**Six-axis palletizing robot with a gripper for ball cheeses**

**Who needs it**
- Firms that build packing lines for dairies. They order the arm from our catalogue.
- Lifting ball cheeses from trays to a conveyor is heavy, repetitive work, and staff are hard to find for it.

**What it must do**
- Carry 165 kg at the tool face, gripper included.
- Reach at least 2.7 m from the swing axis to the wrist centre.
- Serve trays and conveyors all round it: half a turn each way.
- Swing half a turn, stretched and fully loaded, in 3 s or less.
- Return to a taught point within 0.5 mm.
- Pick two rows of seven cheeses and release each row on its own.

**What it must fit**
- Cheeses: 126 mm across, 1.1 kg each, 171 mm apart in the row, rows 128 mm apart.
- Tool face to ISO 9409-1-125-6-M10, because customers also fit their own tools.
- Three-phase 200 V drives from a separate cabinet, and air at 6 bar. All supplies enter on one side.
- A footprint no larger than 1 m x 1 m, bolted to a concrete floor.
- No more than 1,750 kg complete.

**Surroundings and safety**
- Damp packing hall: wrist to IP67, the rest of the arm to IP54.
- Only food-grade material may touch the cheese.
- If the control fails, mechanical stops must halt the swing, shoulder and elbow from full speed.
- Cables and hoses must be renewable on site, with the arm left in place.

**Business**
- 700 a year.
- A mid-priced capital machine. Cost matters, but a stopped line costs the customer more.
- We are a machine builder with a foundry, machine shop and sheet-metal shop. We can't grind gear teeth after hardening; that work goes outside.

**Design reasoning**

**What 165 kg at 2.7 m asks**

The load weighs 1.62 kN. Its static moment is greatest with the arm stretched forward and the forearm nearly level, because then the shoulder and elbow carry everything beyond them. The worst moving case is a swing in that same posture. The cheeses are light: fourteen weigh 15.4 kg. The catalogue rating sizes the arm, not this gripper.

**Dividing the reach**

The shoulder stands 312 mm ahead of the swing axis. The lower arm is 1,075 mm long, and the forearm 1,635 mm, set 225 mm above the elbow. With the shoulder 76° forward, the wrist centre reaches 312 + 1,075 sin 76° + √(225² + 1,635²) = 3,005 mm. A 1,300 mm forearm would load the elbow less, but it reaches only 2,674 mm.

The forearm is a cast A356 aluminium tube, 152 mm outside. Its bore narrows from 132 mm at the nose to 104 mm at the root, where the moment is largest. Load and wrist give about 3.4 kN m there, or 13 MPa. Stiffness matters more than strength.

**Holding the arm up**

At full reach the weight turns the shoulder with about 11 kN m. A 30 N m motor through a 216:1 reducer at 80% efficiency gives 30 x 216 x 0.8 = 5.18 kN m, so something must carry the rest.

A counterweight 0.6 m behind the shoulder would need about 1,000 kg, which breaks the mass limit. A spring balancer does the same work at roughly an eighth of that mass. Three nested springs, each near 14.5 N/mm, pull on a 255 mm crank. The pull is 13.4 kN with the arm upright and 23.8 kN at full reach. There the lever is 253 mm, so the springs carry 6.0 kN m. The wire is then stressed to about 800 MPa and the coils lie close to solid, so the springs are shot-peened and pre-set. Their fatigue life over the working stroke must still be worked out.

**Lines through the swing axis**

Sixteen cables and one air hose pass through a hollow reducer and an 80 mm liner. Half a turn twists them. If the arm stood directly on the floor, with the lower clamp 90 mm up, only 252 mm would be free: 714° a metre. The line type chosen allows 360°.

A 400 mm welded riser lengthens the free run to 652 mm, or 276° a metre. The lines enter at the base panel, drop into the riser, turn in a fixed loop and rise through a clamp on the axis. The price is that the arm can't stand on a flat floor without its riser.

**Stopping a runaway swing**

A fixed block would pass the blow to the castings. Instead, a swinging dog meets a steel stop clamped on a slotted rail. Two screws at 85 kN, two faces and a friction of 0.15 resist with 51 kN. Over 21° at 345 mm radius that takes 6.4 kJ. The stretched, loaded arm carries 6.0 kJ at 110°/s, and the motor's rotor up to 0.5 kJ more. If the failed control keeps driving, the reducer's 9.8 kN m peak adds 3.6 kJ over the 21°: 10.1 kJ in all, far more than the stop takes. The screws must clamp harder, by enough for the lowest likely friction; the force that dog, rail and base bear at the highest has to be worked out.

Shoulder and elbow have 50 mm polyurethane buffers. These suit a slow overrun, not a crash at full speed. Crushable stops must replace them, sized for each joint's full-speed energy, its weight and a motor that still drives, and the castings must be checked for their force. Their stroke may cost some range, but a reach of 2.7 m needs the shoulder only 44° forward.

**Keeping motors out of the wrist**

Three wrist motors weigh 27 kg. Carried at the wrist centre, they would add 440 N m at the elbow, which has almost nothing to spare. They stand behind the elbow housing instead and drive three concentric shafts through the forearm.

The innermost shaft is 14 mm thick and 1,274 mm long. Held only at its ends, it would whirl near 1,040 rpm, but it must turn at 3,080. Two bronze bushes in the tube around it cut the longest span to 442 mm. Matched bevel pairs carry the bend and spin drives round the wrist's corners.

**Need against drive**

All six axes have bought cycloidal reducers, chosen for low backlash, whose main bearings also carry the joints. The motors have brakes and absolute encoders.

- Swing: 6.0 kJ at 1.92 rad/s means 3,260 kg m². The reducer's 9.8 kN m peak gives 3.0 rad/s², so half a turn takes about 2.3 s.
- Shoulder: about 5,130 N m held at full reach, 5,180 rated. With the lower arm only about 45° forward and the forearm still level it is about 5,330, because the springs then give only 4.1 kN m. A load centred 250 mm further out adds 405, so that takes a dearer motor of over 5,735 / (216 x 0.8) = 33 N m, with some in hand for the estimated masses and a heavier elbow. The reducer's own rating and the room under the motor guard must be checked for it.
- Elbow: the load alone gives 1.62 kN x 1.85 m = 3,000 N m. With wrist, forearm and housing it is about 4,850, against 4,900. About 10° nose-down it is slightly more, because the forearm's axis lies 225 mm above the elbow. A load centred 250 mm further out makes it about 5,255, so it needs a larger, heavier reducer and, at 216:1, a motor of over 30.4 N m.
- Roll and bend: 165 kg centred 250 mm beyond the flange gives 753 N m. The ratings are 1,170 and 1,000.
- Spin: 600 N m holds 165 kg up to 0.37 m off the axis.

The bend reducer's output is held by eleven M8 screws. At 30 kN each and a friction of 0.12, bare faces would carry 2.57 kN m on a 65 mm radius. The peak is 2.5, which is too close for a joint that holds the load. So a diamond-coated friction foil, 0.2 mm thick, lies between the faces: even at a friction of 0.3 they carry 6.4 kN m. The foil is a ring only 16 mm wide, so that the screws press it with about 58 MPa and its grains bite. The faces are degreased first, and the screws are tightened with a torque wrench.

**Gripper**

A 1,230 mm beam hangs from the tool face on two aluminium blocks. Below it, fourteen silicone bellows cups stand at the cheeses' own spacing. Even a 40 mm circle at 0.3 bar of vacuum holds 38 N, against 10.8 N of cheese at rest. At full reach and swing speed the outermost cheese also pulls outward with 1.1 x 1.92² x 3.5 = 14 N, so the vacuum needed in motion must be worked out and tried.

Each cup has its own ejector, so one leaking cup doesn't drop its neighbours. Each row has its own valve. The ejectors have no check valves, so a row lets go at once when its air is cut. It also lets go if the air supply fails. Falling cheeses can hurt someone, so each ejector needs a check valve, and each row a blow-off valve that feeds air in behind them and stays shut without power; the holding time must be tested. The conduit has no room for more tubes, so the blow-off valves must sit on the gripper.

**Making 700 a year**

Turret, lower arm, elbow housing, balancer can and both wrist housings are hollow, ribbed shapes. Sand casting in ductile iron suits them at this volume; the base is cast iron. Casting asks for draft, openings for cores, 3 mm of stock on machined faces, and risers or chills at heavy places.

Pins, sleeves and short shafts are turned; the three long drive shafts are sawn from tube and bar and splined at their ends. Guards and hoods are laser-cut and bent, which needs no dies of their own. The riser is welded first and its top faced afterwards, so the base stands on one plane. Spur gears are hobbed and then case-hardened, and 0.2 mm of backlash keeps them free if they grow. Bevel gears are bought as matched pairs, and shims set their backlash.

**Building and servicing**

The base, swing reducer, turret and cable pipe are joined on the bench and bolted to the riser. Next come the lower arm and the balancer, which is closed in a press. The elbow and forearm follow as one unit, then the shafts and the wrist.

The lines are laid without twist, with the swing in mid-range. Their lower clamp goes in through a 200 x 160 mm hand hole opposite the supply panel. It hangs on two pins while its screws are driven. Grease nipples and outlet plugs serve the gear rooms.

**Check against the brief**

- 165 kg at the tool face: missed by calculation, still to be tested. On estimated masses, shoulder and elbow have about 1% in hand at full reach with the forearm level; about 10° nose-down they stand at their continuous ratings or just over. With the lower arm about 45° forward, the shoulder is about 3% over. If the load's centre lies 250 mm further out, that adds 405 N m: the elbow then runs about 7% over its continuous rating, and the shoulder up to 11%.
- Reach: met, 3,005 mm.
- Half a turn each way: met, ±180°. With the gripper's hose fitted, roll and spin must stay within about a quarter turn of their working position.
- Half a turn in 3 s: met by calculation, 2.3 s.
- Return within 0.5 mm: to be tested.
- Two rows of seven, released separately: met, at 171 and 128 mm; the hold in motion is open.
- Tool face: met, six M10 on 125 mm, an 80 mm pilot and a 10 mm pin hole.
- Supplies: 200 V motors and 6 bar air, met. One side: met for power, signals and air, on one panel; the earth wire lands on the flank of the same connector box.
- Footprint: met, 860 mm square. Four holes take M24 floor anchors, whose pull in the concrete isn't worked out yet.
- Mass: met on paper. The budget is 1,460 kg; the pieces as drawn add up to about 1,575, still to be weighed. The limit is 1,750, and heavier drives and stops are to come.
- IP67: to be tested. IP54: missed, as the forearm's box lid has two open 36 x 18 mm slots beside the tool boards. They must be closed before the test.
- Food contact: met, food-grade silicone. Sixteen screws show under the gripper's deck, over the cheeses; they are stainless, because blackened ones could rust in the damp hall. The wrist's grease, also above them, isn't chosen yet and must be food-grade.
- Stops from full speed: swing missed, up to 10.1 kJ against 6.4; shoulder and elbow missed.
- Lines renewable with the arm in place: not shown. The 46 mm plugs pass the 80 mm liner alone; drawing one in beside the other lines must be tried.
- Cost: not costed, nor are our shops' hours for 700 a year.

The model that follows doesn't have five changes yet: the stops, the cups' valves, the shoulder motor, the elbow's reducer and motor, and the closed box lid. We can't release the arm until they are made.

design.py (build123d, millimetres) builds the pieces and their assembly, and ends with product, the parts list, where each made piece names the folder of its shop programs. Its other words: bodies: what moves as one, the first standing still; joins: how the copies of a body hold; joints: a tree, each at 0 in the pose drawn; stops: copies that meet at the end of a range; loops: pins that close a linkage; couples: gears, screws, belts and cables; springs: their two ends; cables: drawn only; order: each copy with the way it comes from, and how far; show: about six seconds of the product at work; stands: false if it is held, hung or bolted down; mounted: what a wall, door or bench holds; yearly: how many are made in a year; spec: the ratings, loads, sizes and flows of such a product; drives: what moves each axis; tools: tool points with their payload. Part 1 of 5:

FILE: design.py
"""Each link has its own frame: the arm reaches toward -x and its left side is -y.
A casting is drawn as poured (body, core), then machined in make_<piece>()."""
import math
from collections import defaultdict, namedtuple

from build123d import *


UP, DOWN, LEFT, RIGHT, BACK, FRONT = (0, 0, 1), (0, 0, -1), (0, -1, 0), (0, 1, 0), (1, 0, 0), (-1, 0, 0)


def facing(way, x=0, y=0, z=0):
    """The plane through (x, y, z) that looks that way."""
    return Plane((x, y, z), RIGHT if way[0] else BACK, way)


def polar(r, angle):
    return r * math.cos(math.radians(angle)), r * math.sin(math.radians(angle))


def circle_of(count, pcd, first=0):
    return [polar(pcd / 2, first + k * 360 / count) for k in range(count)]


def three_groups(count, pcd, step):
    return [polar(pcd / 2, 120 * g + (k - (count - 1) / 2) * step) for g in range(3) for k in range(count)]


def corners(w, h, u=0, v=0):
    return [(u + a * w / 2, v + b * h / 2) for a, b in ((-1, -1), (1, -1), (1, 1), (-1, 1))]


# ---------------------------------------------------------------- axes and pose
RISER_H = 400
SHOULDER_X, SHOULDER_Z = -312, 670
ARM_L, ELBOW_RISE, FOREARM_L, FLANGE_L = 1075, 225, 1635, 215
BASE_TURN, LEAN_BACK, NOSE_DOWN, TOOL_TURN = 7, 22, 27, 7
POSE = {"J1": 90 - BASE_TURN, "J2": -LEAN_BACK, "J3": -LEAN_BACK - NOSE_DOWN, "J4": 0, "J5": NOSE_DOWN - 90, "J6": TOOL_TURN}
# J3 is given between its links: with J2's 136 degrees it makes 362 against the horizon.
RANGE = {"J1": (-180, 180), "J2": (-60, 76), "J3": (-72, 154), "J4": (-360, 360), "J5": (-125, 125), "J6": (-360, 360)}

# ---------------------------------------------------------------- fits and standards
STOCK, STEP_R = 3, 10  # machining stock on cast faces; the corners of a milled step
REAM_STOCK, REAM_RUNOUT = 0.25, 1  # the drill before a reamer is so much smaller, and in a blind hole so much deeper
SLIP, RUN, PRESS, SNUG = 0.04, 0.08, 0.05, 0.012  # on the diameter; SNUG: under a bearing's ring or a keyed gear (k5, M7)
PIN_PRESS = 0.025  # a locating pin's shank, p6 in H7
WIDE = 0.2  # play of the J1 reducer's case in the base, on which no mesh depends
LOCATE, LAND = 0.02, 0.3  # play of a pilot that sets a bevel mesh, and of a land that only carries an O-ring
PITCH = {3: 0.5, 4: 0.7, 5: 0.8, 6: 1, 8: 1.25, 10: 1.5, 12: 1.75, 16: 2, 20: 2.5, 25: 1.5, 32: 1.5, 36: 3, 40: 1.5}
CLEAR = {3: 3.4, 4: 4.5, 5: 5.5, 6: 6.6, 8: 9, 10: 11, 12: 13.5, 16: 17.5, 20: 22}
HEAD = {3: (5.5, 2.5), 4: (7, 3), 5: (8.5, 4), 6: (10, 5), 8: (13, 6), 10: (16, 8), 12: (18, 10), 16: (24, 14), 20: (30, 17)}  # ISO 4762: head, key
Key = namedtuple("Key", "shaft w h length sunk")  # DIN 6885 A
MAIN_KEY, WRIST_KEY, J5_KEY, GEAR_KEY, BEVEL_KEY = Key(35, 10, 8, 56, 5), *(Key(19, 6, 6, length, 3.5) for length in (32, 25, 20, 16))  # DIN 6885 A
HOLLOW_KEY = BEVEL_KEY._replace(shaft=45)
BEARING = {"6008": (40, 68, 15), "6012": (60, 95, 18), "6205": (25, 52, 15), "6904": (20, 37, 9)}  # all sealed (2RS)
SLIDING = ("6008", "6012")  # their outer rings slide into the seats (H6), so that nothing is pressed through the balls
CORD, ROOT_CORD = 2, 3  # O-rings on pilots, squeezed by a fifth
Bolts = namedtuple("Bolts", "points size")

# ---------------------------------------------------------------- bought drives
# front, seat: the two faces of the case's flange, behind the output face
Reducer = namedtuple("Reducer", "flange body length front seat carrier spigot bore case out ratio")
DISC_R = 65  # of the screws in the J5 output
RV1 = Reducer(500, 430, 125, 28, 60, 380, 284, 141, Bolts(circle_of(16, 465), 16), [Bolts(three_groups(4, 330, 20), 16)], 40)
RV2 = Reducer(370, 320, 130, 30, 60, 290, 100, 57, Bolts(circle_of(18, 346), 12), [Bolts(three_groups(6, 252, 10), 12), Bolts(three_groups(3, 186, 17), 16)], 216)
RV3 = Reducer(325, 280, 125, 35, 62, 250, 100, 57, Bolts(circle_of(16, 303), 12), [Bolts(three_groups(6, 214, 12), 10), Bolts(three_groups(3, 156, 17), 12)], 216)
RV4 = Reducer(222, 186, 80, 36, 62, 166, 100, 61, Bolts(circle_of(12, 204, 15), 8), [Bolts(three_groups(3, 136, 24), 10)], 81)
RV5 = Reducer(208, 176, 76, 22, 40, 160, 80, 25, Bolts(circle_of(12, 192, 15), 8), [Bolts([polar(DISC_R, 15 * k) for k in (5, 6, 7, 10, 11, 12, 13, 14, 17, 18, 19)], 8)], 91)
RV6 = Reducer(184, 152, 62, 22, 40, 138, 80, 33, Bolts(circle_of(12, 168, 15), 8), [Bolts(circle_of(12, 120, 15), 8)], 91)
SEALED_BEHIND = (RV1, RV4)  # no casting closes their backs, so they have a second oil seal
J4_PORTS = [facing(way, way[0] * RV4.flange / 2, 0, -(RV4.front + RV4.seat) / 2) for way in (FRONT, BACK)]  # grease goes in at the left and out at the right
# J1 is filled from the turret's deck. Its grease leaves under the lower main bearing, by a pipe through the base's wall.
J1_OUTLET, OUTLET_L, OUTLET_D = Plane(Rot(0, 0, 45) * facing(BACK, (RV1.body - WIDE) / 2, 0, 10 - RV1.length).location), 85, 15
Plug = namedtuple("Plug", "thread pitch d length")
MAIN_PLUG, WRIST_PLUG, ENCODER_PLUG, PLUG_NUT = Plug(40, 1.5, 46, 80), Plug(23, 1, 28, 60), Plug(17, 1, 22, 40), 8
# stator, brake, encoder: where each ends behind the flange; collar, shaft: where each ends before it
Motor = namedtuple("Motor", "square corner plate pilot pilot_h stator brake encoder rotor journal collar shaft key bolts draw plug")
MAIN_MOTOR = Motor(174, 232, 18, 114.3, 8, 190, 240, 285, 96, 42, 10, 79, MAIN_KEY, Bolts(circle_of(4, 200, 45), 12), 12, MAIN_PLUG)
WRIST_MOTOR = Motor(104, 132, 12, 95, 6, 160, 195, 230, 56, 25, 29, 70, WRIST_KEY, Bolts(circle_of(4, 115, 45), 8), 6, WRIST_PLUG)
MOTOR_BEHIND = 158  # from the J2 or J3 output face to its motor's seat

# ---------------------------------------------------------------- gears and splines
Gear = namedtuple("Gear", "module teeth")
J1_WHEEL, J1_PINION = Gear(2.5, 108), Gear(2.5, 24)
WRIST_WHEEL, WRIST_PINION = Gear(2, 66), Gear(2, 40)
UPPER_GEAR, LOWER_GEAR = Gear(2, 52), Gear(2, 48)
# Bought mitre pairs, hardened, ground and matched. Their zerol teeth are drawn straight
J5_BEVEL, J6_BEVEL = Gear(2.5, 28), Gear(2.5, 18)
J4_SPLINE, J5_SPLINE, J6_SPLINE = Gear(1.5, 28), Gear(1, 26), Gear(0.7, 18)
SPUR_THINNING, BEVEL_THINNING, SPLINE_THINNING = 0.1, 0.04, 0.02  # off each tooth; the splines' sockets are broached to size
# A spur mesh has 0.2 of backlash, so that it stays free when its centres stray by 0.1 or its wheels grow in hardening.
SHIM = 0.5  # DIN 988, behind each bevel gear; chosen at assembly for its mounting distance and 0.05 to 0.1 of backlash
J5_TOE, J6_TOE = 27, 17  # from the cones' apex to the gears' front faces
J5_HUB_END, HOLLOW_HUB_END, J6_HUB_END = 54, 65, 35.5  # and to the ends of their hubs
J1_WHEEL_TEETH, J1_PINION_TEETH = (18, 48), (-80, -45)
J5_TEETH, J4_TEETH = (29, 45), (55, 71)  # before the wrist motors' seat
CROSS_TEETH, CROSS_BEARINGS, CROSS_SEAT = (86, 102), (36, 64), 79  # left of the wrist's middle
SPLINE_L, SPLINE_RELIEF, RELIEF_R = 22, 22, 4
UNDERCUT = 4  # the groove in which the cutter of a blind spline or keyway runs out
# Drive shafts: spline, bore, their ends behind the wrist centre, and how far inside stand the bushes that steady the next shaft
Shaft = namedtuple("Shaft", "spline bore start end steadies")
J4_SHAFT, J5_SHAFT, J6_SHAFT = Shaft(J4_SPLINE, 33, 298, 1337, [490]), Shaft(J5_SPLINE, 18, 190, 1366, [370, 780]), Shaft(J6_SPLINE, 0, 118, 1395, [])
SHAFT_PLAY = 3  # each floats endwise between the floors of its two sockets, so that it never pushes on their bearings
STEADY_L, STEADY_BOND, STEADY_GROOVE, STEADY_SCREW = 20, 0.25, 0.6, 5  # bond: the gap for retaining compound in the drawn tube, on the diameter


def pitch_d(gear):
    return gear.module * gear.teeth


def tip_d(gear):
    return gear.module * (gear.teeth + 2)


def socket_d(spline):
    return round(spline.module * (spline.teeth - 1.6) * 2) / 2


def centres(a, b):
    return (pitch_d(a) + pitch_d(b)) / 2


# ---------------------------------------------------------------- riser and base
FLOOR_W, FLOOR_T, RISER_TOP_W, RISER_TOP_T, RISER_WALL, RISER_FOOT, RISER_SLOPE = 860, 20, 636, 30, 10, 346, 8
RISER_SEAT = RISER_TOP_T - 2  # the top's thickness where it is faced for the feet
HATCH_SEAT, HATCH_W, HATCH_H, HATCH_LAP, HATCH_T = facing(UP, y=115, z=RISER_WALL), 200, 160, 15, 6  # a hand hole in the riser's far side leads to the loom clamp
HATCH_BOLTS, HATCH_PINS = Bolts(corners(HATCH_W + 2 * HATCH_LAP, HATCH_H - 2 * HATCH_LAP), 6), circle_of(2, HATCH_W + 2 * HATCH_LAP)
RISER_PIN_D, RISER_PIN_L, RISER_PIN_SEAT, RISER_PIN_HOLE = 6, 16, 5.97, 6.4  # the hatch and the loom clamp each hang on two pins until their screws are in
BASE_W, FOOT_H, BASE_SHOULDER, BASE_H, BASE_D, BASE_WALL = 590, 34, 170, 210, 572, 15
BASE_BOLTS, FEET = Bolts(corners(520, 420) + corners(420, 520), 20), corners(BASE_W - 130, BASE_W - 130)
BASE_DOWELS, BASE_DOWEL_D, BASE_DOWEL_L, EYEBOLTS = corners(470, 470)[1::2], 16, 40, Bolts(corners(540, 540), 20)
PANEL_SEAT, PANEL_W, PANEL_H, PANEL_T = facing(LEFT, y=-385, z=130), 400, 224, 5
PANEL_BOLTS = Bolts(corners(376, 200), 6)
SIGNAL_AT, AIR_AT, BATTERY_AT, BATTERY_LEAD_AT = (125, -15), [(124, 57), (156, 35)], (-72, 52), (-104, 52)
POWER_SOCKETS = {"Power socket": Pos(8, -33), "Arm power socket": Pos(-100, -62) * Rot(0, 0, 90)}  # the second lies behind the shield
POWER_CUTOUT, POWER_BOLTS = (35, 112), Bolts(corners(32, 130), 4)  # bulkhead housing, size 24B
BULKHEAD, AIR_THREAD = 14, 20  # the length of a thread that a nut holds in a panel; M20 on the unions for 10 mm tube
BATTERY_BOLTS, BATTERY_LID_BOLTS, CELLS_AT = Bolts([(0, -33), (0, 33)], 4), Bolts([(-42, 0), (42, 0)], 4), corners(36, 36)
BATTERY_FOOT = 6  # under the screws' heads, so that their tips stay inside the panel
SHIELD_SEAT, SHIELD_BOLTS, SHIELD_AIR_AT = facing(FRONT, -205, -355, 85), Bolts([(0, -45), (0, 45)], 6), (-148, 0)
EARTH_BOLT = Bolts([(36, 45)], 8)
# The J1 stop is clamped on a rail in the connector box's roof. On an overrun it slides along an arc slot against 51 kN of friction
# (two screws at 85 kN, two dry faces at 0.15) and takes 6.4 kJ; the stretched arm with 165 kg has 6.0 at full speed.
# With the rotor and a motor that still drives it is up to 10.1, so the stop is too weak yet and must clamp harder
RAIL_SEAT, RAIL_T, RAIL_L, RAIL_W, RAIL_Y = facing(UP, z=207), 20, 350, 116, -330
RAIL_BOLTS = Bolts([(x, -289) for x in (-90, -30, 30, 90)], 16), Bolts([(x, -370) for x in (-160, 160)], 16)  # into the back wall, and through two ledges
STOP_R, STOP_SLIDE, STOP_SPREAD = 345, 21, 4  # the slot's radius; degrees that the stop slides either way, and that its screws stand off its middle
STOP_BOLTS = Bolts([polar(STOP_R, -90 + s * STOP_SPREAD) for s in (-1, 1)], 20)
STOP_L, STOP_H, STOP_FOOT, STOP_SHOULDER, STOP_NOSE, STOP_CLAMP_T = 90, 63, 20, 37, 24, 10
STOP_INSIDE, NOSE_INSIDE, STOP_OUTSIDE = 320, 366, 385  # from the J1 axis

# ---------------------------------------------------------------- turret
J1_OUT = facing(UP, z=BASE_H + RV1.seat).rotated((0, 0, 30))
TURRET_Z, TURRET_D, DECK_Z = J1_OUT.origin.Z, 584, 356
J1_MOTOR_SEAT = facing(UP, y=centres(J1_WHEEL, J1_PINION), z=380)
J1_INPUT_TOP, WHEEL_BOLTS = 14, Bolts(circle_of(6, 122), 8)
PIPE_D, PIPE_BORE, PIPE_LINER_L, PIPE_BOLTS = 100, 90, 212, Bolts(circle_of(4, 122, 45), 6)
J2_FACE, CHEEK_D, CHEEK_BACK = -155, 416, 110
TURRET_HEEL = [(-214, 350, 25), (-150, 350), (-150, 290)]  # the neck under the cheek stands on the disc over its whole width, and curves into the deck
J2_OUT = facing(LEFT, SHOULDER_X, J2_FACE, SHOULDER_Z)
J2_MOTOR_SEAT = facing(RIGHT, SHOULDER_X, J2_FACE + MOTOR_BEHIND, SHOULDER_Z)
GUARD_SEAT, GUARD_BOLTS = facing(RIGHT, SHOULDER_X, CHEEK_BACK, SHOULDER_Z), Bolts([polar(171, 165), polar(171, 195)], 8)
TRUNNION_X, BALANCER_Y, TRUNNION_Z, HORN_IN, HORN_OUT = 400, -70, 618, 188, 234
HORN_SEATS = [facing(way, TRUNNION_X, BALANCER_Y + way[1] * HORN_OUT, TRUNNION_Z) for way in (LEFT, RIGHT)]
HORN_BACK = [(325, 305, 10), (330, 400, 60), (432, 590, 10), (372, 660, 10)]
TRUNNION_D, TRUNNION_JOURNAL, TRUNNION_BOLTS = 52, 40, Bolts(circle_of(4, 73, 45), 8)
BUMPER_SEAT = Plane(J2_OUT.location * Rot(0, 0, 227) * Pos(256, 0, -95) * Rot(90, 0, 0))
BUMPER_D, BUMPER_H = 50, 30
DOG_SEAT, DOG_BOLTS, DOG_LUG = facing(UP, -322, 0, 270), Bolts([(0, 0)], 20), 20
DOG_T, DOG_EYE, DOG_SLEEVE_L, DOG_SWING = 15, 30, 20.5, 39
DECK_SADDLE = Plane(Rot(0, 0, -25) * Pos(0, -165, DECK_Z))

# ---------------------------------------------------------------- lower arm
ARM_OUT, ARM_PARTING, ARM_WALL, J3_FACE = -310, -225, 14, -195
# Sections: height, half width, outer and inner side
ARM_ROOT = [(20, 176, -284, -30), (130, 144, -298, -30), (240, 120, ARM_OUT, -32)]
ARM_SHANK = [ARM_ROOT[-1], (390, 104, ARM_OUT, -46), (540, 98, ARM_OUT, -78), (690, 96, ARM_OUT, -122)]
ARM_NECK = [ARM_SHANK[-1], (790, 95, ARM_OUT, -126), (875, 98, ARM_OUT, -164), (975, 112, -282, -200), (1060, 132, -278, -202)]
Hub = namedtuple("Hub", "z d face outside ribs web seat first reducer")
SHOULDER_HUB, ELBOW_HUB = Hub(0, 394, J2_FACE, -290, -235, -212, -200, 60, RV2), Hub(ARM_L, 316, J3_FACE, -284, -272, ARM_PARTING, -250, 30, RV3)
CRANK_R, CRANK_DROP, CRANK_D, CRANK_DEPTH, LUG_OUT = 255, 4, 35, 50, -240  # the springs pull least with the arm upright
CRANK_X, CRANK_Z = polar(CRANK_R, -CRANK_DROP)
CRANK_SEAT = facing(RIGHT, CRANK_X, BALANCER_Y - 13, CRANK_Z)
CRANK_FLAT = 42  # under the crank's axis; it meets the rear buffer
ARM_SIDE = facing(LEFT, y=ARM_OUT)
SLEEVE_X, SLEEVE_D = -12, 64
CHANNEL_W, CHANNEL_L, CHANNEL_R, CHANNEL_Z = 74, 538, 30, 547
CHANNEL_DEPTH, CHANNEL_WALL, CHANNEL_FILLET = 86, 10, 6
CORE_HOLE_D, CORE_HOLES = 50, [(SLEEVE_X, CHANNEL_Z + k * 180) for k in (-1, 0, 1)]  # in the channel's floor: they carry the shank's core and let its sand out
ARM_COVER_BOLTS = Bolts([(SLEEVE_X + u, z) for u in (-50, 50) for z in (305, 341, 595, 763, 795)], 6)
RIB_BOSSES_AT = (400, 640)  # on the cable guard rib
EAR_X = 95  # two ears under the elbow's drum meet the J3 buffers
SADDLES_AT, SADDLE_BOLTS = (256, 838), Bolts([(-56, 0), (56, 0)], 6)

# ---------------------------------------------------------------- balancer: z runs from the trunnions to the rod's eye
CAN_D, CAN_BORE, CAN_BACK, CAN_SEAT, CAN_FRONT, CAN_BOSS = 336, 296, -112, 290, 302, 185
CAP_D, CAP_T, CAP_PILOT, CAP_BOLTS = 270, 14, 120, Bolts(circle_of(4, 216, 32) + circle_of(4, 216, 58), 10)
LID_T, LID_WALL, LID_DISH, CAN_LID_BOLTS = 12, 8, 56, Bolts(circle_of(8, 316, 22.5), 8)  # the piston stays 9 off the lid's floor with the arm upright
JACK_HOLES = Bolts(circle_of(3, 110), 8)  # screws in them lift the piston while the crank pin goes in; then they are plugged
ROD_D, ROD_L, ROD_TO_EYE, ROD_HEAD, GUIDE_D = 56, 538, 80, 8, 25  # the eye is set to its distance within half a turn (1.5) and locked by its nut
PISTON_D, PISTON_T, PISTON_HUB = 276, 10, 26
Spring = namedtuple("Spring", "outer wire coils free")
# Shot-peened and pre-set. They pull 13.4 kN with the arm upright and 23.8 kN at full reach, so that J2 holds little more than J3 does
SPRINGS = {"Outer spring": Spring(276, 20, 6.75, 830), "Middle spring": Spring(230, 18, 7.75, 745), "Inner spring": Spring(188, 16, 9, 665)}
PISTON_PILOT = min(spring.outer - 2 * spring.wire for spring in SPRINGS.values()) - 4  # it centres the inner spring
Bush = namedtuple("Bush", "bore d length")
TRUNNION_BUSH, ROD_BUSH, GUIDE_BUSH = Bush(TRUNNION_JOURNAL, 48, 25), Bush(ROD_D, 66, 30), Bush(GUIDE_D, 34, 30)

# ---------------------------------------------------------------- elbow and forearm
J3_OUT, J3_MOTOR_SEAT = facing(LEFT, y=J3_FACE), facing(RIGHT, y=J3_FACE + MOTOR_BEHIND)
ELBOW_SIDE, DRUM_D, GEARBOX_X, ROOT_X, ROOT_D, ROOT_T, ROOT_PILOT = -116, 352, -170, -297, 312, 20, 230
GEARBOX, ROOT = facing(BACK, GEARBOX_X, 0, ELBOW_RISE), facing(FRONT, ROOT_X, 0, ELBOW_RISE)
J5_MOTOR_ANGLE, J4_MOTOR_ANGLE = 45, -45
J6_SEAT, J5_SEAT, J4_SEAT = (Plane(GEARBOX.location * Pos(*polar(r, a)) * Rot(0, 0, 45)) for r, a in (
    (0, 0), (centres(WRIST_WHEEL, WRIST_PINION), J5_MOTOR_ANGLE), (centres(WRIST_WHEEL, WRIST_PINION), J4_MOTOR_ANGLE)))
HOOD_SECTION = [(ELBOW_SIDE, 55), (ELBOW_SIDE, 326), (-74, 368), (112, 368), (156, 324), (156, 76)]
HOOD_TOP, HOOD_BOLTS = facing(UP, -184, 0, 368), Bolts([(0, -45), (0, 20)], 6)
HOOD_SIDE = Plane((-184, ELBOW_SIDE, 230), BACK, LEFT)
HOOD_INLET, HOOD_INLET_D, BOX_INLET_D = (-126, ELBOW_SIDE, 204), 76, 28
ROOT_BOLTS = Bolts(circle_of(12, 260, 15), 12)
ROOT_WASHER = 13, 24, 2.5  # ISO 7089, hardened: it keeps a screw's head from sinking into the aluminium flange
# Half a degree past each end of J3's range
J3_BUMPER_SEATS = [Plane(J3_OUT.location * Rot(0, 0, 270 + end + way / 2) * Pos(190, way * (EAR_X + BUMPER_H), -48) * Rot(90 * way, 0, 0)) for end, way in zip(RANGE["J3"], (-1, 1))]
HARNESS_GUARD_SEAT, HARNESS_GUARD_BOLTS = facing(LEFT, -228, -160, 255), Bolts([(0, -40), (0, 40)], 6)
APRON, APRON_BOLTS = facing(FRONT, ROOT_X, 10, -16), Bolts(corners(216, 116), 6)
TOOL_SOCKETS_AT, TOOL_AIR_AT, TOOL_GLANDS_AT = [(-25, -24), (-25, 26)], (70, -20), [(80, 25), (52, 25)]
TUBE_D, J4_FACE = 152, 240  # J4_FACE: behind the wrist centre
ROOT_BORE, TUBE_BORE = 104, 132  # the wall thickens toward the root as the bending moment grows
J4_OUT = facing(FRONT, J4_FACE - FOREARM_L, 0, ELBOW_RISE)
NOSE = FOREARM_L - J4_FACE - RV4.seat + ROOT_X  # from the forearm's root to its nose
BOX_SEAT, BOX_L, BOX_W, BOX_H = facing(UP, -522, 0, 322), 284, 140, 120
BOX_BOLTS, LID_BOLTS = Bolts(corners(200, 60), 8), Bolts([(-128, 0), (128, 0)], 4)
BOARDS_AT, BOARD_L, BOARD_W, BOARD_BOLTS = [(-43, -34), (43, -34)], 80, 50, Bolts(corners(70, 40), 3)  # one for each row of cups
BOARD_T, BOARD_Z, BOARD_PLUG_X, BOARD_PLUG_Y = 1.6, 8, 28, 19
VALVE_AT, VALVE_W, VALVE_H, VALVE_BOLTS = (0, 35), 44, 36, Bolts([(-25, 0), (25, 0)], 4)
CLINCH_HOLE, STANDOFF_D = 5.4, 4.2  # for self-clinching M4 nuts and M3 standoffs
BRACKET_SEAT, BRACKET_BOLTS = facing(UP, -1130, 0, 312), Bolts([(-18, 0), (18, 0)], 6)
NOSE_PAD = facing(UP, -1296, 0, 331)
CLAMP_SEAT, CLAMP_BOLTS = facing(UP, -1452, 0, 380), Bolts([(0, -24), (0, 24)], 6)
SHEET, HOOD_T, GUARD_T, BRACKET_T = 2, 3, 4, 10

# ---------------------------------------------------------------- wrist
NECK_BACK, NECK_FACE, NECK_D, NECK_BOLTS = 190, 208, 204, Bolts(circle_of(12, 184, 15), 10)
NECK_SECTIONS = [(0, 100, 96, 36), (60, 104, 96, 36), (120, 110, 98, 40), (165, 124, 104, 44), (195, 140, 124, 56)]  # x, width, height, radius
CARRIER_SEAT_D, CARRIER_RIM_D, CARRIER_BEARINGS = 82, 110, (70, 165)
CARRIER_RIM, CARRIER_SUNK, CARRIER_BOLTS = 12, 7, Bolts(circle_of(6, 96), 6)  # its rim is screwed into a recess of the wrist body
DISC_BACK, J5_FACE, CHEEK_IN, CHEEK_OUT, CASE_FACE, COVER_T = 46, 60, 62, 108, -113, 8
J5_OUT = facing(LEFT, y=J5_FACE)
DISC_BOLTS = RV5.out[0]
DISC_DOWEL, DISC_DOWEL_D, DISC_DOWEL_L = (DISC_R, 0), 12, 20  # the spigot centres the disc, and one diamond pin clocks it
FOIL_BORE, FOIL_D, FOIL_T = 114, 146, 0.2  # the friction foil between the disc and the J5 output; narrow, so that its grains are pressed in
KEY_HOLE = Bolts([polar(DISC_R, -70)], 12)  # in the gear case's back wall: J5 is turned to bring each of the disc's screws before it
J5_OUTLET, J6_PORT_SEAT, J6_PORTS = facing(FRONT, -52, -20), facing(RIGHT, 0, CHEEK_OUT - 6, -129), [(-10, 0), (32, 0)]
CROSS_DROP, TOOL_FLANGE_T = centres(UPPER_GEAR, LOWER_GEAR), 18
J6_OUT = facing(DOWN, z=TOOL_FLANGE_T - FLANGE_L)
J6_CASE_BOLTS = Bolts([p for p in RV6.case.points if p[1] < 80], 8)
RETAINER_BOLTS = Bolts(circle_of(3, 68, 90), 4)
# A sleeve on the wrist body carries both bearings of the upper cross shaft, and reaches through a lip seal into the gear case
CROSS_FACE, CROSS_STEP, CROSS_PILOT, CROSS_SEAL, CROSS_SEAL_Z = 58, 51, 60, (80, 100, 10), 67
CROSS_SIDE = Plane(facing(LEFT).location * Rot(0, 0, 90))
GASKET_T, GASKET_SHUT, GASKET_OPENING, GASKET_ENDS = 1, 0.8, 92, (8, -104)
COVER_SEAT, COVER_CORNER, COVER_OUTLINE = facing(LEFT, y=CASE_FACE), 28, [(-64, -157), (64, -157), (64, 64), (-64, 64)]
COVER_BOLTS = Bolts([(s * u, v) for u, v in ((47, 47), (53, -52), (49, -141)) for s in (-1, 1)], 6)
TOOL_BOLTS, TOOL_DOWEL, TOOL_PILOT = Bolts(circle_of(6, 125), 10), polar(62.5, 30), 80  # ISO 9409-1-125-6-M10

# ---------------------------------------------------------------- harness
# Every line is gripped on both sides of each joint that it crosses: in the base and the riser, on the turret's deck and in the motor hood
MAIN_POWER, WRIST_POWER, SIGNAL, LEAD = (12, "black rubber"), (10, "black rubber"), (7, "black rubber"), (3, "black rubber")
AIR, CUP_AIR, EARTH = (10, "#3a3a3c plastic"), (6, "#5b8fd6 plastic"), (9, "#b4c04a plastic")
SLEEVE, CONDUIT = (SLEEVE_D, "#a4a6b0 plastic"), (28, "#55555a plastic")
# Where it leaves the panel, passes the base's frame, drops through the riser's top, sits in the loom clamp (across, row), and lies in its bundle
Strand = namedtuple("Strand", "kind pin held drops low lies")
TURRET_LINES = [Strand(MAIN_POWER, (8, -60), (8, -36), (19, -146), (20, 1), -6.5), Strand(SIGNAL, (126, -29), (95, -28), (66, -137), (40.5, 1), -19),
                Strand(MAIN_POWER, (8, -13), (8, 8), (-44, -123), (-15, 1), 18), Strand(SIGNAL, (118, -29), (84, -34), (12, -136), (8.5, 1), 6)]
ARM_LINES = [Strand(MAIN_POWER, (-109, -62), (-100, -18), (-68, -138), (-38, 1), 225), Strand(SIGNAL, (116, -5), (84, 16), (-37, -158), (-26.5, 1), 194),
             Strand(WRIST_POWER, (-91, -62), (-84, -18), (-58, -129), (-39, -1), 260), Strand(SIGNAL, (132, -21), (106, -6), (75, -134), (40.5, -1), 113),
             Strand(WRIST_POWER, (-75, -62), (-68, -26), (-35, -136), (-2, 1), 166), Strand(SIGNAL, (116, -13), (84, 5), (23, -129), (-28.5, -1), 288),
             Strand(WRIST_POWER, (-59, -62), (-52, -26), (35, -108), (-6, -1), 348), Strand(SIGNAL, (124, -21), (95, -6), (58, -140), (31.5, 1), 138),
             Strand(SIGNAL, (132, -13), (106, 5), (59, -132), (13.5, -1), 40), Strand(SIGNAL, (124, -13), (95, 5), (49, -135), (4.5, -1), 16),
             Strand(AIR, AIR_AT[0], (116, 38), (33, -130), (-18, -1), 316),
             Strand(SIGNAL, (132, -5), (106, 16), (69, -128), (31.5, -1), 89), Strand(SIGNAL, (124, -5), (95, 16), (61, -119), (22.5, -1), 65)]
BUNDLE_R, GRIP = 22, 0.4  # the arm's lines lie in a ring; rubber holds a line by so much on its diameter
FRAME_SEAT, FRAME_BOLTS, FRAME_T, FRAME_DEPTH = facing(LEFT, y=-305, z=94), Bolts(corners(284, 64), 6), 4, 20
# J1 twists the lines between the deck and the loom clamp, which stands on its axis, low in the riser. They are laid without twist in the middle of J1's range,
# with their slack in a belly under the cable pipe, and come down to the clamp from the base's frame in a loop that doesn't move
LOOM_Z, LOOM_ROW, LOOM_CLAMP_L, LOOM_CLAMP_W, LOOM_CLAMP_H, LOOM_CLAMP_PLATE = 80, 7, 130, 20, 48, 8  # LOOM_Z: over the floor
LOOM_SEAT, LOOM_BOLTS, LOOM_PINS = facing(LEFT, y=LOOM_CLAMP_H / 2, z=LOOM_Z - RISER_H), Bolts([(-55, 0), (55, 0)], 6), [(-30, 0), (30, 0)]
BRIDGE_L, BRIDGE_END, BRIDGE_H = 640, 30, LOOM_Z - FLOOR_T + 15
LOOP_R, LOOP_Y, BELLY = 49, -135, 45  # between the two rows: the loop's radius, and where it comes down; how far a line bows out in the belly
DECK_CLAMP_AT, DECK_CLAMP_BOLTS, DECK_CLAMP_L, DECK_CLAMP_H, DECK_CLAMP_Z = 147, Bolts([(0, -32), (0, 32)], 6), 24, 50, 34
DECK_CLAMP = Plane(Rot(0, 0, DECK_CLAMP_AT) * Pos(165, 0, DECK_Z))
SADDLE_H, SADDLE_L, LINER_BORE, STAR_L = SLEEVE_D + 4, 44, SLEEVE_D - 2, 22
HOOD_GLAND, HOOD_THREAD, GLAND_OUT, GLAND_IN = facing(LEFT, *HOOD_INLET).offset(HOOD_T), 75, 20, 10

# ---------------------------------------------------------------- gripper: z = 0 is the tool flange
PLATE_T, BLOCK_H, BLOCK_X, DECK_T, POST_L, STEM_L = 20, 143, 152, 6, 136, 60
STEM_D, STEM_SOCKET, STEM_STUD, POST_STUD, CUP_NIPPLE = 18, 16, 28, 20, 24
HOOD_Z = -2 * PLATE_T - BLOCK_H
SPINE_Z = HOOD_Z - SHEET - PLATE_T
DECK_UNDER = SPINE_Z - POST_L - DECK_T
BLOCK_BOLTS = Bolts(corners(76, 80), 10)
BLOCKS_BOLTS = Bolts([(u + s * BLOCK_X, v) for s in (-1, 1) for u, v in BLOCK_BOLTS.points], 10)
BEAM_Y = -22  # the beam's middle, between the two rows of cups
SPINE_BOLTS, POSTS = Bolts(corners(470, 64), 10), Bolts(corners(850, 84) + corners(170, 84), 12)
END_HOOD_BOLTS = Bolts([(320, 0), (530, 0)], 5)
# Each row has an air manifold and a sensor box on the deck. They are piped and wired on the bench, so that only four lines come down from the conduit
PORTS_X, PORTS_L, PORTS_H, PORT_H, MANIFOLD_BOLTS = 256, 160, 24, 8, Bolts([(-72, -10), (72, 10)], 4)
PORTS_AT = {head: 20 * (k - 3) for k, head in enumerate((1, 0, -1, -2, -3, 3, 2))}  # by the number of the head, from the middle
TUBE_LANE, LEAD_LANE = 36, 44  # from a row toward the other
RIDGE_Y, EAVE_Y, EAVE_DROP, SKIRT_DROP, SEAM_X, RIDGE_X, EAVE_X = 64, 130, 66, 172, 260, 570, 615
CUP_PITCH, SECOND_ROW_Y, HOLDER_D, HOLDER_L, CHEESE_D, CHEESE_Z = 171, -128, 58, 76, 126, -557
CUPS_AT, IDLE_CUPS_AT = ([(k * CUP_PITCH, y) for k in range(-3, 4)] for y in (0, SECOND_ROW_Y))
HEADS_AT = CUPS_AT + IDLE_CUPS_AT
MANIFOLDS_AT = [Pos(PORTS_X, y) for y in (-TUBE_LANE, SECOND_ROW_Y + TUBE_LANE)]
SENSOR_BOXES_AT = [Pos(-PORTS_X, y) * Rot(0, 0, 180) for y in (-LEAD_LANE, SECOND_ROW_Y + LEAD_LANE)]
EJECTOR_H, TUBE_WAY = 70, 50
STRAP_BOLTS, STRAP_DROP = Bolts([(-18, 0), (18, 0)], 5), 79
ADAPTER_SIDES, ADAPTER_COVER_BOLTS = [facing(way, 0, 55 * way[1], -PLATE_T - BLOCK_H / 2) for way in (LEFT, RIGHT)], Bolts(corners(216, 70), 5)
TIE_AT, TIE_BOLTS = (-140, 25), Bolts([(0, -15), (0, 15)], 5)

# ================================================================ features
# Every machined feature is also noted in CUTS, from which the programs take their sizes.
CUTS = []


def note(kind, **sizes):
    CUTS.append(dict(kind=kind, **sizes))


def outline(points, r=0):
    """A sketch through points (u, v) or (u, v, corner radius)."""
    face = Face(Wire.make_polygon([p[:2] for p in points]))
    for p in points:
        radius = p[2] if len(p) > 2 else r
        if radius:
            face = face.fillet_2d(radius, [face.vertices().sort_by_distance((*p[:2], 0))[0]])
    return face


def disc(d, u=0, v=0):
    return Face(Wire.make_circle(d / 2, Plane((u, v, 0))))


def rod(plane, d, z0, z1, at=(0, 0)):
    return Solid.make_cylinder(d / 2, z1 - z0, Plane(plane.location * Pos(*at, z0)))


def boss(plane, d, z0, z1, points=((0, 0),), mode=Mode.ADD):
    add([rod(plane, d, z0, z1, p) for p in points], mode=mode)


def prism(plane, sketch, z0, z1, edge=0, mode=Mode.ADD):
    """Extrudes a sketch from z0 to z1 over the plane; edge rounds both rims."""
    solid = Solid.extrude(Pos(0, 0, z0) * sketch, (0, 0, z1 - z0))
    if edge:
        rims = solid.edges().group_by(Axis.Z)
        solid = solid.fillet(edge, rims[0] + rims[-1])
    add(plane.location * solid, mode=mode)


def lofted(plane, sections, ruled=True, mode=Mode.ADD):
    """Lofts through sections (z, sketch) over the plane."""
    add(Solid.make_loft([(plane.offset(z).location * s).outer_wire() for z, s in sections], ruled), mode=mode)


def drafted(plane, w, h, r, z0, z1, at=(0, 0), draft=2, mode=Mode.ADD):
    """A rounded block, w x h at z0, that narrows toward z1."""
    less = abs(z1 - z0) * math.tan(math.radians(draft))
    lofted(plane, [(z0, outline(corners(w, h, *at), r)), (z1, outline(corners(w - 2 * less, h - 2 * less, *at), r))], mode=mode)


def revolved(plane, profile, mode=Mode.ADD):
    """Revolves points (diameter, z) or (diameter, z, radius) about the plane's normal."""
    sketch = plane.location * Plane.XZ.location * outline([(p[0] / 2, *p[1:]) for p in profile])
    revolve(sketch, Axis(plane.origin, plane.z_dir), mode=mode)


def turned(profile):
    """A lathe profile about z through points (diameter, z) or (diameter, z, chamfer)."""
    spots, points = [Vector(p[0] / 2, p[1]) for p in profile], []
    for k, (p, here) in enumerate(zip(profile, spots)):
        beside = (spots[k - 1], spots[(k + 1) % len(spots)])
        points += [here + (other - here).normalized() * p[2] for other in beside] if len(p) > 2 else [here]
    profile = [(2 * p.X, p.Y) for p in points]
    revolved(Plane.XY, profile)
    note("turned", profile=profile)


def faced(plane, d):
    boss(plane, d, 0, STOCK + 1, mode=Mode.SUBTRACT)
    note("faced", plane=plane, d=d, depth=0)


def bored(plane, d, depth, fit=True, mouth=0):
    """A bore under the plane; a fit (H7) has a lead-in at its mouth, so far under the plane."""
    lead = [(d, -mouth - 0.6), (d + 1.2, -mouth), (d, -mouth)] if fit else []
    revolved(plane, [(0, -depth), (d, -depth), *lead[:2], (d + 1.2 * fit, -mouth + 0.01), (0, -mouth + 0.01)], Mode.SUBTRACT)
    note("bored", plane=plane, d=d, depth=depth, fit=fit, mouth=mouth)


def led_in(plane, d, width):
    """A 30 degree lead-in, over which O-rings enter a bore."""
    depth = width * math.sqrt(3)
    revolved(plane, [(0, -depth), (d, -depth), (d + 4 * width, depth), (0, depth)], Mode.SUBTRACT)
    note("led in", plane=plane, d=d, depth=depth)


def stepped(plane, start, end, depth):
    """A flat so deep under the plane, between two opposite corners; the first lies clear of the metal."""
    (u0, v0), (u1, v1) = start, end
    prism(plane, outline([start, (u1, v0), end, (u0, v1)], STEP_R), -depth, 1, mode=Mode.SUBTRACT)
    note("stepped", plane=plane, ends=(start, end), depth=depth)


def drilled(plane, points, d, depth, through=True):
    boss(plane, d, -depth - through, 1, points, Mode.SUBTRACT)
    note("drilled", plane=plane, points=points, d=d, depth=depth, through=through)


def cleared(plane, bolts, depth, sunk=0):
    """Clearance holes, counterbored so deep."""
    drilled(plane, bolts.points, CLEAR[bolts.size], depth)
    if sunk:
        d = HEAD[bolts.size][0] + 2
        boss(plane, d, -sunk, STOCK + 1, bolts.points, Mode.SUBTRACT)
        note("sunk", plane=plane, points=bolts.points, d=d, depth=sunk)


def reamed(plane, points, d, depth, through=True):
    boss(plane, d, -depth - through, 1, points, Mode.SUBTRACT)
    if not through:
        boss(plane, round(d) - REAM_STOCK, -depth - REAM_RUNOUT, 0, points, Mode.SUBTRACT)
    note("reamed", plane=plane, points=points, d=d, depth=depth, through=through)


def tapped(plane, bolts, depth, through=False):
    pitch = PITCH[bolts.size]
    core, core_depth = bolts.size - pitch, depth if through else depth + 2 * pitch
    end = [(0, -depth - 1), (bolts.size / 2, -depth - 1)] if through else [(0, -core_depth), (core / 2, -core_depth), (core / 2, -depth), (bolts.size / 2, -depth)]
    hole = Solid.revolve(Plane.XZ.location * outline(end + [(bolts.size / 2, 1), (0, 1)]), 360, Axis.Z)
    add([plane.location * Pos(*p) * hole for p in bolts.points], mode=Mode.SUBTRACT)
    note("tapped", plane=plane, points=bolts.points, d=core, depth=core_depth, through=through, size=bolts.size, thread=depth)


def ported(plane, points, depth):
    """Grease ways, tapped M8 at the mouth."""
    drilled(plane, points, 8 - PITCH[8], depth)
    tapped(plane, Bolts(points, 8), 10)


def grooved(plane, start, end, w, depth):
    start, end = Vector(start), Vector(end)
    prism(Plane(plane.location * Plane((start + end) / 2, end - start, UP).location), slot((end - start).length + w, w), -depth, 1, mode=Mode.SUBTRACT)
    note("grooved", plane=plane, ends=(start, end), w=w, depth=depth)


def one(size, u=0, v=0):
    return Bolts([(u, v)], size)


def shifted(bolts, u, v):
    return Bolts([(a + u, b + v) for a, b in bolts.points], bolts.size)


def half_tooth(module, teeth, r, thinner):
    """Half the angle, in radians, of a 20 degree involute tooth at radius r."""
    pressure, pitch_r = math.radians(20), module * teeth / 2
    here = math.acos(min(pitch_r * math.cos(pressure) / r, 1))
    return math.pi / 2 / teeth - thinner / 2 / pitch_r + math.tan(pressure) - pressure - math.tan(here) + here


def gear_sketch(gear, thinner, heights):
    """All teeth, one of them on +x, through these heights (in modules) over the pitch circle."""
    radii = [pitch_d(gear) / 2 + h * gear.module for h in heights]
    flank = [(r, math.degrees(half_tooth(*gear, r, thinner))) for r in radii]
    return [polar(r, 360 * k / gear.teeth + side * a) for k in range(gear.teeth) for side in (-1, 1) for r, a in flank[::-side]]


def hobbed(gear, z0, z1):
    thinner, heights = (SPUR_THINNING, (-1.25, -0.8, -0.25, 0.35, 1.05)) if gear.module >= 2 else (SPLINE_THINNING, (-1.25, -0.1, 1.15))
    gaps = Face(Wire.make_circle(tip_d(gear) / 2 + 1), [Wire.make_polygon(gear_sketch(gear, thinner, heights))])
    prism(Plane.XY, gaps, z0, z1, mode=Mode.SUBTRACT)
    note("hobbed", gear=gear, thinner=thinner, z0=z0, z1=z1)


def splined(spline, z0, z1):
    points = gear_sketch(spline, 0, (-1.25, -0.1, 1.15))
    prism(Plane.XY, outline(points), z0, z1, mode=Mode.SUBTRACT)
    note("broached", section={"type": "polygon", "outline": points}, z0=z0, z1=z1)


def undercut(d, bore, z0, z1, mouth=1):
    """A groove in a bore, cut from its upper (1) or lower (-1) mouth."""
    boss(Plane.XY, d, z0, z1, mode=Mode.SUBTRACT)
    note("undercut", d=d, bore=bore, z0=z0, z1=z1, mouth=mouth)


def blind_splined(spline, z0, z1):
    """A socket whose teeth end in an undercut; the shaft stops at z0, against its far wall."""
    undercut(math.ceil(tip_d(spline) + 1), socket_d(spline), z0, z0 + UNDERCUT)
    splined(spline, z0 + 1, z1)


def keyway(key, z0, z1):
    top = key.shaft / 2 + key.h - key.sunk + 0.3
    prism(Plane.XY, outline(corners(top, key.w, top / 2)), z0, z1, mode=Mode.SUBTRACT)
    note("broached", section={"type": "keyway", "w": key.w, "to": top}, z0=z0, z1=z1)


def key_plane(key, z):
    return Plane((key.shaft / 2 - key.sunk, 0, z), UP, BACK)


def slot(length, w):
    with BuildSketch() as sketch:
        SlotOverall(length, w)
    return sketch.face()


def keyseat(key, z):
    prism(key_plane(key, z), slot(key.length, key.w), 0, key.h, mode=Mode.SUBTRACT)
    note("keyseat", plane=key_plane(key, z), key=key)


def bevel_rim(gear, toe, back):
    """The blank's front face, tip cone and rim; the cone's apex is the origin."""
    r, rise = pitch_d(gear) / 2, 0.6 * gear.module
    return [(2 * toe * (r + rise) / (r - rise), toe), (2 * (r + rise), r - rise), (2 * (r + rise), back)]


def bevel_gap(gear):
    """One tooth gap on the back cone: (across, height over the pitch cone)."""
    virtual = gear.teeth * math.sqrt(2)
    pitch_r = gear.module * virtual / 2
    radii = [pitch_r + h * gear.module for h in (-1.1, -0.55, -0.05, 0.45, 1.1)]
    angles = [math.pi / virtual - half_tooth(gear.module, virtual, r, BEVEL_THINNING) for r in radii]
    flank = [(r * math.sin(a), r * math.cos(a) - pitch_r) for r, a in zip(radii, angles)]
    return [(-u, v) for u, v in flank[::-1]] + flank


def bevelled(gear):
    """Cuts the gaps of a straight mitre gear, leaving a tooth on +x."""
    cone, ray = pitch_d(gear) / math.sqrt(2), Plane((0, 0, 0), LEFT, (1, 0, 1))
    ends = [(ray.offset(cone * s).location * outline([(u * s, v * s) for u, v in bevel_gap(gear)])).outer_wire() for s in (0.55, 1.3)]
    gap = Solid.make_loft(ends, True)
    add([Rot(0, 0, (k + 0.5) * 360 / gear.teeth) * gap for k in range(gear.teeth)], mode=Mode.SUBTRACT)


def plate(sketch, t, holes=(), plane=Plane.XY):
    """A flat blank on the plane, with the holes (sketches) that the laser cuts."""
    blank = sketch.cut(*holes).faces()[0] if holes else sketch
    prism(plane, blank, 0, t)
    note("panel", plane=plane, sketch=blank, t=t, length=0, angle=0, span=None)


def holes_for(bolts):
    return [disc(CLEAR[bolts.size], *p) for p in bolts.points]


def on(plane, sketches):
    return [plane.location * s for s in sketches]

def folded(plane, path, spans, t, holes=()):
    """Bent sheet, inside radius t. path: its section on the plane, with the metal on the left hand;
    spans: from where to where it runs along the plane's normal at each point; holes: sketches that lie on it."""
    points = [Vector(*p) for p in path]
    ways = [(b - a).normalized() for a, b in zip(points, points[1:])]
    turns = [0, *(math.degrees(math.atan2(a.cross(b).Z, a.dot(b))) for a, b in zip(ways, ways[1:])), 0]
    setback = [(2 * t if a > 0 else t) * math.tan(math.radians(abs(a) / 2)) for a in turns]
    for k, way in enumerate(ways):
        length = (points[k + 1] - points[k]).length - setback[k] - setback[k + 1]
        panel = Plane(plane.location * Plane(points[k] + way * setback[k], way, (-way.Y, way.X, 0)).location)
        (a0, a1), (b0, b1), angle = spans[k], spans[k + 1], turns[k + 1]
        blank = outline([(0, -a1), (length, -b1), (length, -b0), (0, -a0)])
        for hole in (panel.location.inverse() * h for h in holes):
            box = hole.bounding_box()
            if box.size.Z < 0.01 and abs(box.min.Z) < t + 0.01:
                blank = blank.cut(Pos(0, 0, -hole.center().Z) * hole).faces()[0]
        prism(panel, blank, 0, t)
        if angle:
            edge = Face(Wire.make_polygon([(length, -b1, 0), (length, -b0, 0), (length, -b0, t), (length, -b1, t)]))
            hinge = Axis((length, 0, 2 * t), LEFT) if angle > 0 else Axis((length, 0, -t), RIGHT)
            add(panel.location * Solid.revolve(edge, abs(angle), hinge))
        note("panel", plane=panel, sketch=blank, t=t, length=length, angle=angle, span=(-b1, -b0))


def motor_room(plane, motor, depth):
    boss(plane, motor.pilot - 2 * STOCK, -depth, STOCK + 2, mode=Mode.SUBTRACT)


def motor_seat(plane, motor, pilot_depth, thread):
    """Its holes are blind, so that no grease passes the O-ring by."""
    bored(plane, motor.pilot, pilot_depth)
    tapped(plane, motor.bolts, thread)


def entering(bore):
    return bore - (WIDE if bore == RV1.body else SLIP)


def gland(bore, z, d=None):
    """The O-ring's groove in a pilot (of diameter d) that enters this bore, as profile points from above."""
    d, root = d or entering(bore), bore - 1.6 * CORD
    return [(d, z + 1.4), (root, z + 1.4), (root, z - 1.4), (d, z - 1.4)]


def reducer_seat(out, reducer, drum):
    """The counterbore, pilot and bolt ring for the J2 or J3 reducer."""
    rim, flange = out.offset(-reducer.front), reducer.seat - reducer.front
    faced(rim, drum + 2)
    bored(rim, reducer.flange + 4, flange, fit=False)
    bored(rim, reducer.body, flange + 30, mouth=flange)
    tapped(out.offset(-reducer.seat), reducer.case, 22)


def reducer_room(out, reducer):
    """The cored room for that seat, relieved behind the pilot."""
    rim, pilot, relief = reducer.flange + 4 - 2 * STOCK, reducer.body - 2 * STOCK, reducer.body + 10
    step, land, floor = STOCK - reducer.seat, -reducer.seat - 28, -reducer.length - 6
    revolved(out, [(0, 0), (rim, 0), (rim, step), (pilot, step), (pilot, land), (relief, land), (relief, floor, 3),
                   (108, floor), (108, -MOTOR_BEHIND - 10), (0, -MOTOR_BEHIND - 10)], Mode.SUBTRACT)


# ================================================================ riser and base
RISER_SIDE_L = (RISER_H - FLOOR_T - RISER_SEAT - polar(RISER_WALL, RISER_SLOPE)[1]) / math.cos(math.radians(RISER_SLOPE))


def make_floor_plate():
    with BuildPart() as part:
        plate(outline(corners(FLOOR_W, FLOOR_W), 30), FLOOR_T, [disc(560), *(disc(26, *p) for p in corners(FLOOR_W - 80, FLOOR_W - 80))])
    return part.part


def riser_outline():
    top = RISER_FOOT - polar(RISER_SIDE_L, RISER_SLOPE)[1]
    return outline([(0.15 - RISER_FOOT, 0), (RISER_FOOT + 6, 0), (top + 6, RISER_SIDE_L), (0.15 - top, RISER_SIDE_L)])


def make_riser_side():
    with BuildPart() as part:
        plate(riser_outline(), RISER_WALL)
    return part.part


def make_riser_back():
    with BuildPart() as part:
        plate(riser_outline(), RISER_WALL, [outline(corners(HATCH_W, HATCH_H, 0, HATCH_SEAT.origin.Y), 30)])
        tapped(HATCH_SEAT, HATCH_BOLTS, RISER_WALL, through=True)
        reamed(HATCH_SEAT, HATCH_PINS, RISER_PIN_SEAT, RISER_WALL)
    return part.part


def make_riser_hatch():
    with BuildPart() as part:
        plate(outline(corners(HATCH_W + 4 * HATCH_LAP, HATCH_H + 2 * HATCH_LAP), 12), HATCH_T, holes_for(HATCH_BOLTS) + [disc(RISER_PIN_HOLE, *p) for p in HATCH_PINS])
    return part.part


def make_clamp_bridge():  # it stands on edge across the floor plate's opening and carries the loom clamp
    half = [(BRIDGE_L / 2, 0), (BRIDGE_L / 2, BRIDGE_END, 10), (LOOM_CLAMP_L / 2 + 15, BRIDGE_H, 10)]
    seat = facing(UP, y=LOOM_Z - FLOOR_T, z=RISER_WALL)
    with BuildPart() as part:
        plate(outline(half + [(-u, *rest) for u, *rest in half[::-1]]), RISER_WALL)
        cleared(seat, LOOM_BOLTS, RISER_WALL)
        reamed(seat, LOOM_PINS, RISER_PIN_SEAT, RISER_WALL)
    return part.part


RISER_DRAINS = circle_of(4, 540)  # they also hold it on the machine


def make_riser_top():
    """Seats and holes are cut after welding, so that the base stands on one plane."""
    level = facing(UP, z=RISER_SEAT)
    with BuildPart() as part:
        plate(outline(corners(RISER_TOP_W, RISER_TOP_W), 15), RISER_TOP_T, [disc(360)])
        drilled(facing(UP, z=RISER_TOP_T), RISER_DRAINS, 6.5, RISER_TOP_T)
        for x, y in FEET:
            faced(facing(UP, x, y, RISER_SEAT), 158)
        tapped(level, BASE_BOLTS, RISER_SEAT, through=True)
        reamed(level, BASE_DOWELS, BASE_DOWEL_D, BASE_DOWEL_L / 2, through=False)
    return part.part


def base_body():
    with BuildPart() as part:
        drafted(Plane.XY, BASE_W, BASE_W, 24, 4, FOOT_H)
        for at in FEET:
            drafted(Plane.XY, 116, 116, 20, 5, -STOCK, at, draft=5)
        for w, h in ((606, 340), (340, 606)):
            drafted(Plane.XY, w, h, 22, 4, BASE_SHOULDER)
        revolved(Plane.XY, [(0, 20), (BASE_D + 6, 20), (BASE_D - 8, BASE_H - 4, 16), (514, BASE_H - 4), (510, BASE_H + STOCK), (0, BASE_H + STOCK)])
        prism(PANEL_SEAT, outline(corners(PANEL_W + 10, PANEL_H + 10), 12), -105, STOCK)  # connector box
        drafted(Plane.XY, 328, 34, 8, BASE_SHOULDER - 5, RAIL_SEAT.origin.Z + STOCK, (0, -284))  # the stop rail's pad
    return part.part


def base_core():
    inside = BASE_D - 2 * BASE_WALL
    with BuildPart() as part:
        revolved(Plane.XY, [(0, -60), (inside + 6, -60), (inside - 4, BASE_H - 36, 14), (RV1.body + 6, BASE_H - 36), (RV1.body - 2 * STOCK, BASE_H - 20),
                            (RV1.body - 2 * STOCK, BASE_H + 50), (0, BASE_H + 50)])
        for w, h in ((572, 306), (306, 572)):
            drafted(Plane.XY, w, h, 14, -60, BASE_SHOULDER - BASE_WALL, draft=1)
        prism(PANEL_SEAT, outline(corners(PANEL_W - 48, PANEL_H - 44), 14), -80, 50)
        prism(PANEL_SEAT, outline(corners(260, 100, 0, -36), 14), -150, -60)
        prism(RAIL_SEAT, outline(corners(RAIL_L + 8, 160, 0, -355)), STOCK, 50)
        for s in (-1, 1):
            prism(RAIL_SEAT, outline([(s * 82, -310), (s * 160, -280, 5), (s * 174, -310)]), -42, 10)  # room for the stop's clamp at the end of its way
            prism(RAIL_SEAT, outline(corners(50, 36, s * 169, -370)), -24, STOCK, mode=Mode.SUBTRACT)  # leaves a ledge
    return part.part


BASE_DRAINS = circle_of(4, 490, 11.25)
BASE_HOLDS = BASE_DRAINS + RV1.case.points[::2]  # the drains and these pilot holes hold the casting on the machine


def make_base():
    top = facing(UP, z=BASE_H)
    with BuildPart() as part:
        add(base_body())
        add(base_core(), mode=Mode.SUBTRACT)
        drilled(top.offset(STOCK), BASE_HOLDS, 6.5, 50)
        drilled(facing(UP, z=FOOT_H), EYEBOLTS.points, 8, FOOT_H + STOCK)
        for x, y in FEET:
            faced(facing(DOWN, x, y), 154)
        faced(top, 520)
        bored(top, RV1.body, 30)
        tapped(top, RV1.case, 36, through=True)
        cleared(facing(UP, z=FOOT_H), BASE_BOLTS, FOOT_H)
        tapped(PANEL_SEAT.offset(STOCK), PANEL_BOLTS, 14)
        tapped(FRAME_SEAT, FRAME_BOLTS, 14)
        tapped(SHIELD_SEAT, SHIELD_BOLTS, 12)
        tapped(SHIELD_SEAT, EARTH_BOLT, 14)
        tapped(facing(UP, z=FOOT_H), EYEBOLTS, FOOT_H, through=True)
        reamed(facing(UP, z=FOOT_H), BASE_DOWELS, BASE_DOWEL_D + 0.03, FOOT_H)
        stepped(RAIL_SEAT.offset(STOCK), (-RAIL_L / 2 - 2, -412), (RAIL_L / 2 + 2, -262), STOCK)
        tapped(RAIL_SEAT, RAIL_BOLTS[0], 29)
        tapped(RAIL_SEAT, RAIL_BOLTS[1], 24, through=True)
        drilled(Plane(Pos(0, 0, TURRET_Z) * J1_OUTLET.offset(69).location), [(0, 0)], OUTLET_D + 1, BASE_WALL + 2)
    return part.part


def make_stop_rail():
    half = STOP_SLIDE + STOP_SPREAD
    with BuildSketch() as way:
        SlotArc(Edge.make_circle(STOP_R, start_angle=270 - half, end_angle=270 + half), CLEAR[STOP_BOLTS.size])
    with BuildPart() as part:
        plate(outline(corners(RAIL_L, RAIL_W, 0, RAIL_Y), 4), RAIL_T, [way.face()])
        for bolts in RAIL_BOLTS:
            cleared(facing(UP, z=RAIL_T), bolts, RAIL_T)
    return part.part


STOP_W, STOP_Y = STOP_OUTSIDE - STOP_INSIDE, -(STOP_OUTSIDE + STOP_INSIDE) / 2


def make_j1_stop():
    """The dog's lug passes over its foot, and the dog strikes its nose."""
    top, clear = facing(UP, y=-NOSE_INSIDE, z=STOP_H), STOP_L / 2 + 18
    with BuildPart() as part:
        prism(Plane.XY, outline(corners(STOP_L, STOP_W, 0, STOP_Y)), -STOCK, STOP_H)
        faced(facing(DOWN, y=STOP_Y), 116)
        stepped(top, (-clear, NOSE_INSIDE - STOP_INSIDE + 4), (clear, 0), STOP_H - STOP_FOOT)
        for s in (-1, 1):
            stepped(top, (s * clear, STEP_R + 1), (s * STOP_NOSE / 2, NOSE_INSIDE - STOP_OUTSIDE - STEP_R - 1), STOP_H - STOP_SHOULDER)
        tapped(facing(UP, z=STOP_FOOT), STOP_BOLTS, STOP_FOOT, through=True)
    return part.part


def make_stop_clamp():
    with BuildPart() as part:
        plate(outline(corners(94, 46, 0, STOP_BOLTS.points[0][1]), 20), STOP_CLAMP_T, holes_for(STOP_BOLTS))
    return part.part


FLAP_OUTLINE = [(-65, -18), (65, -18), (53.5, 18), (-53.5, 18)]
FLAPS_AT = [Rot(0, 0, s * 17.5) * Pos(0, 3 - STOP_R, RAIL_T) for s in (-1, 1)]


def make_stop_flap():  # it covers the slot beside the stop, and is renewed after an overrun
    with BuildPart() as part:
        plate(outline(FLAP_OUTLINE), SHEET)
    return part.part


def make_base_panel():
    top = facing(UP, z=PANEL_T)
    sockets = [place * outline(corners(*POWER_CUTOUT), 3) for place in POWER_SOCKETS.values()]
    sockets += [disc(40.5, *SIGNAL_AT), *(disc(AIR_THREAD + 0.5, *p) for p in AIR_AT), disc(10, *BATTERY_LEAD_AT)]
    with BuildPart() as part:
        plate(outline(corners(PANEL_W, PANEL_H), 8), PANEL_T, holes_for(PANEL_BOLTS) + sockets)
        for place in POWER_SOCKETS.values():
            tapped(Plane(top.location * place), POWER_BOLTS, PANEL_T, through=True)
        tapped(top, shifted(BATTERY_BOLTS, *BATTERY_AT), PANEL_T, through=True)
    return part.part


def make_plug_shield():
    with BuildPart() as part:
        plate(outline([(20, -70), (20, 70), (-170, 70), (-170, -30), (-120, -70)], 8), PANEL_T, [disc(AIR_THREAD + 0.5, *SHIELD_AIR_AT), *holes_for(SHIELD_BOLTS)])
    return part.part


# ================================================================ turret
BACK_STOP = 63  # leaning so far back, the arm has crushed its rear buffer
REAR_BUMPER_SEAT = Plane(J2_OUT.location * Rot(0, 0, RANGE["J2"][0] - 0.3 - CRANK_DROP) * Pos(CRANK_R, -CRANK_FLAT - BUMPER_H, -5) * Rot(-90, 0, 0))
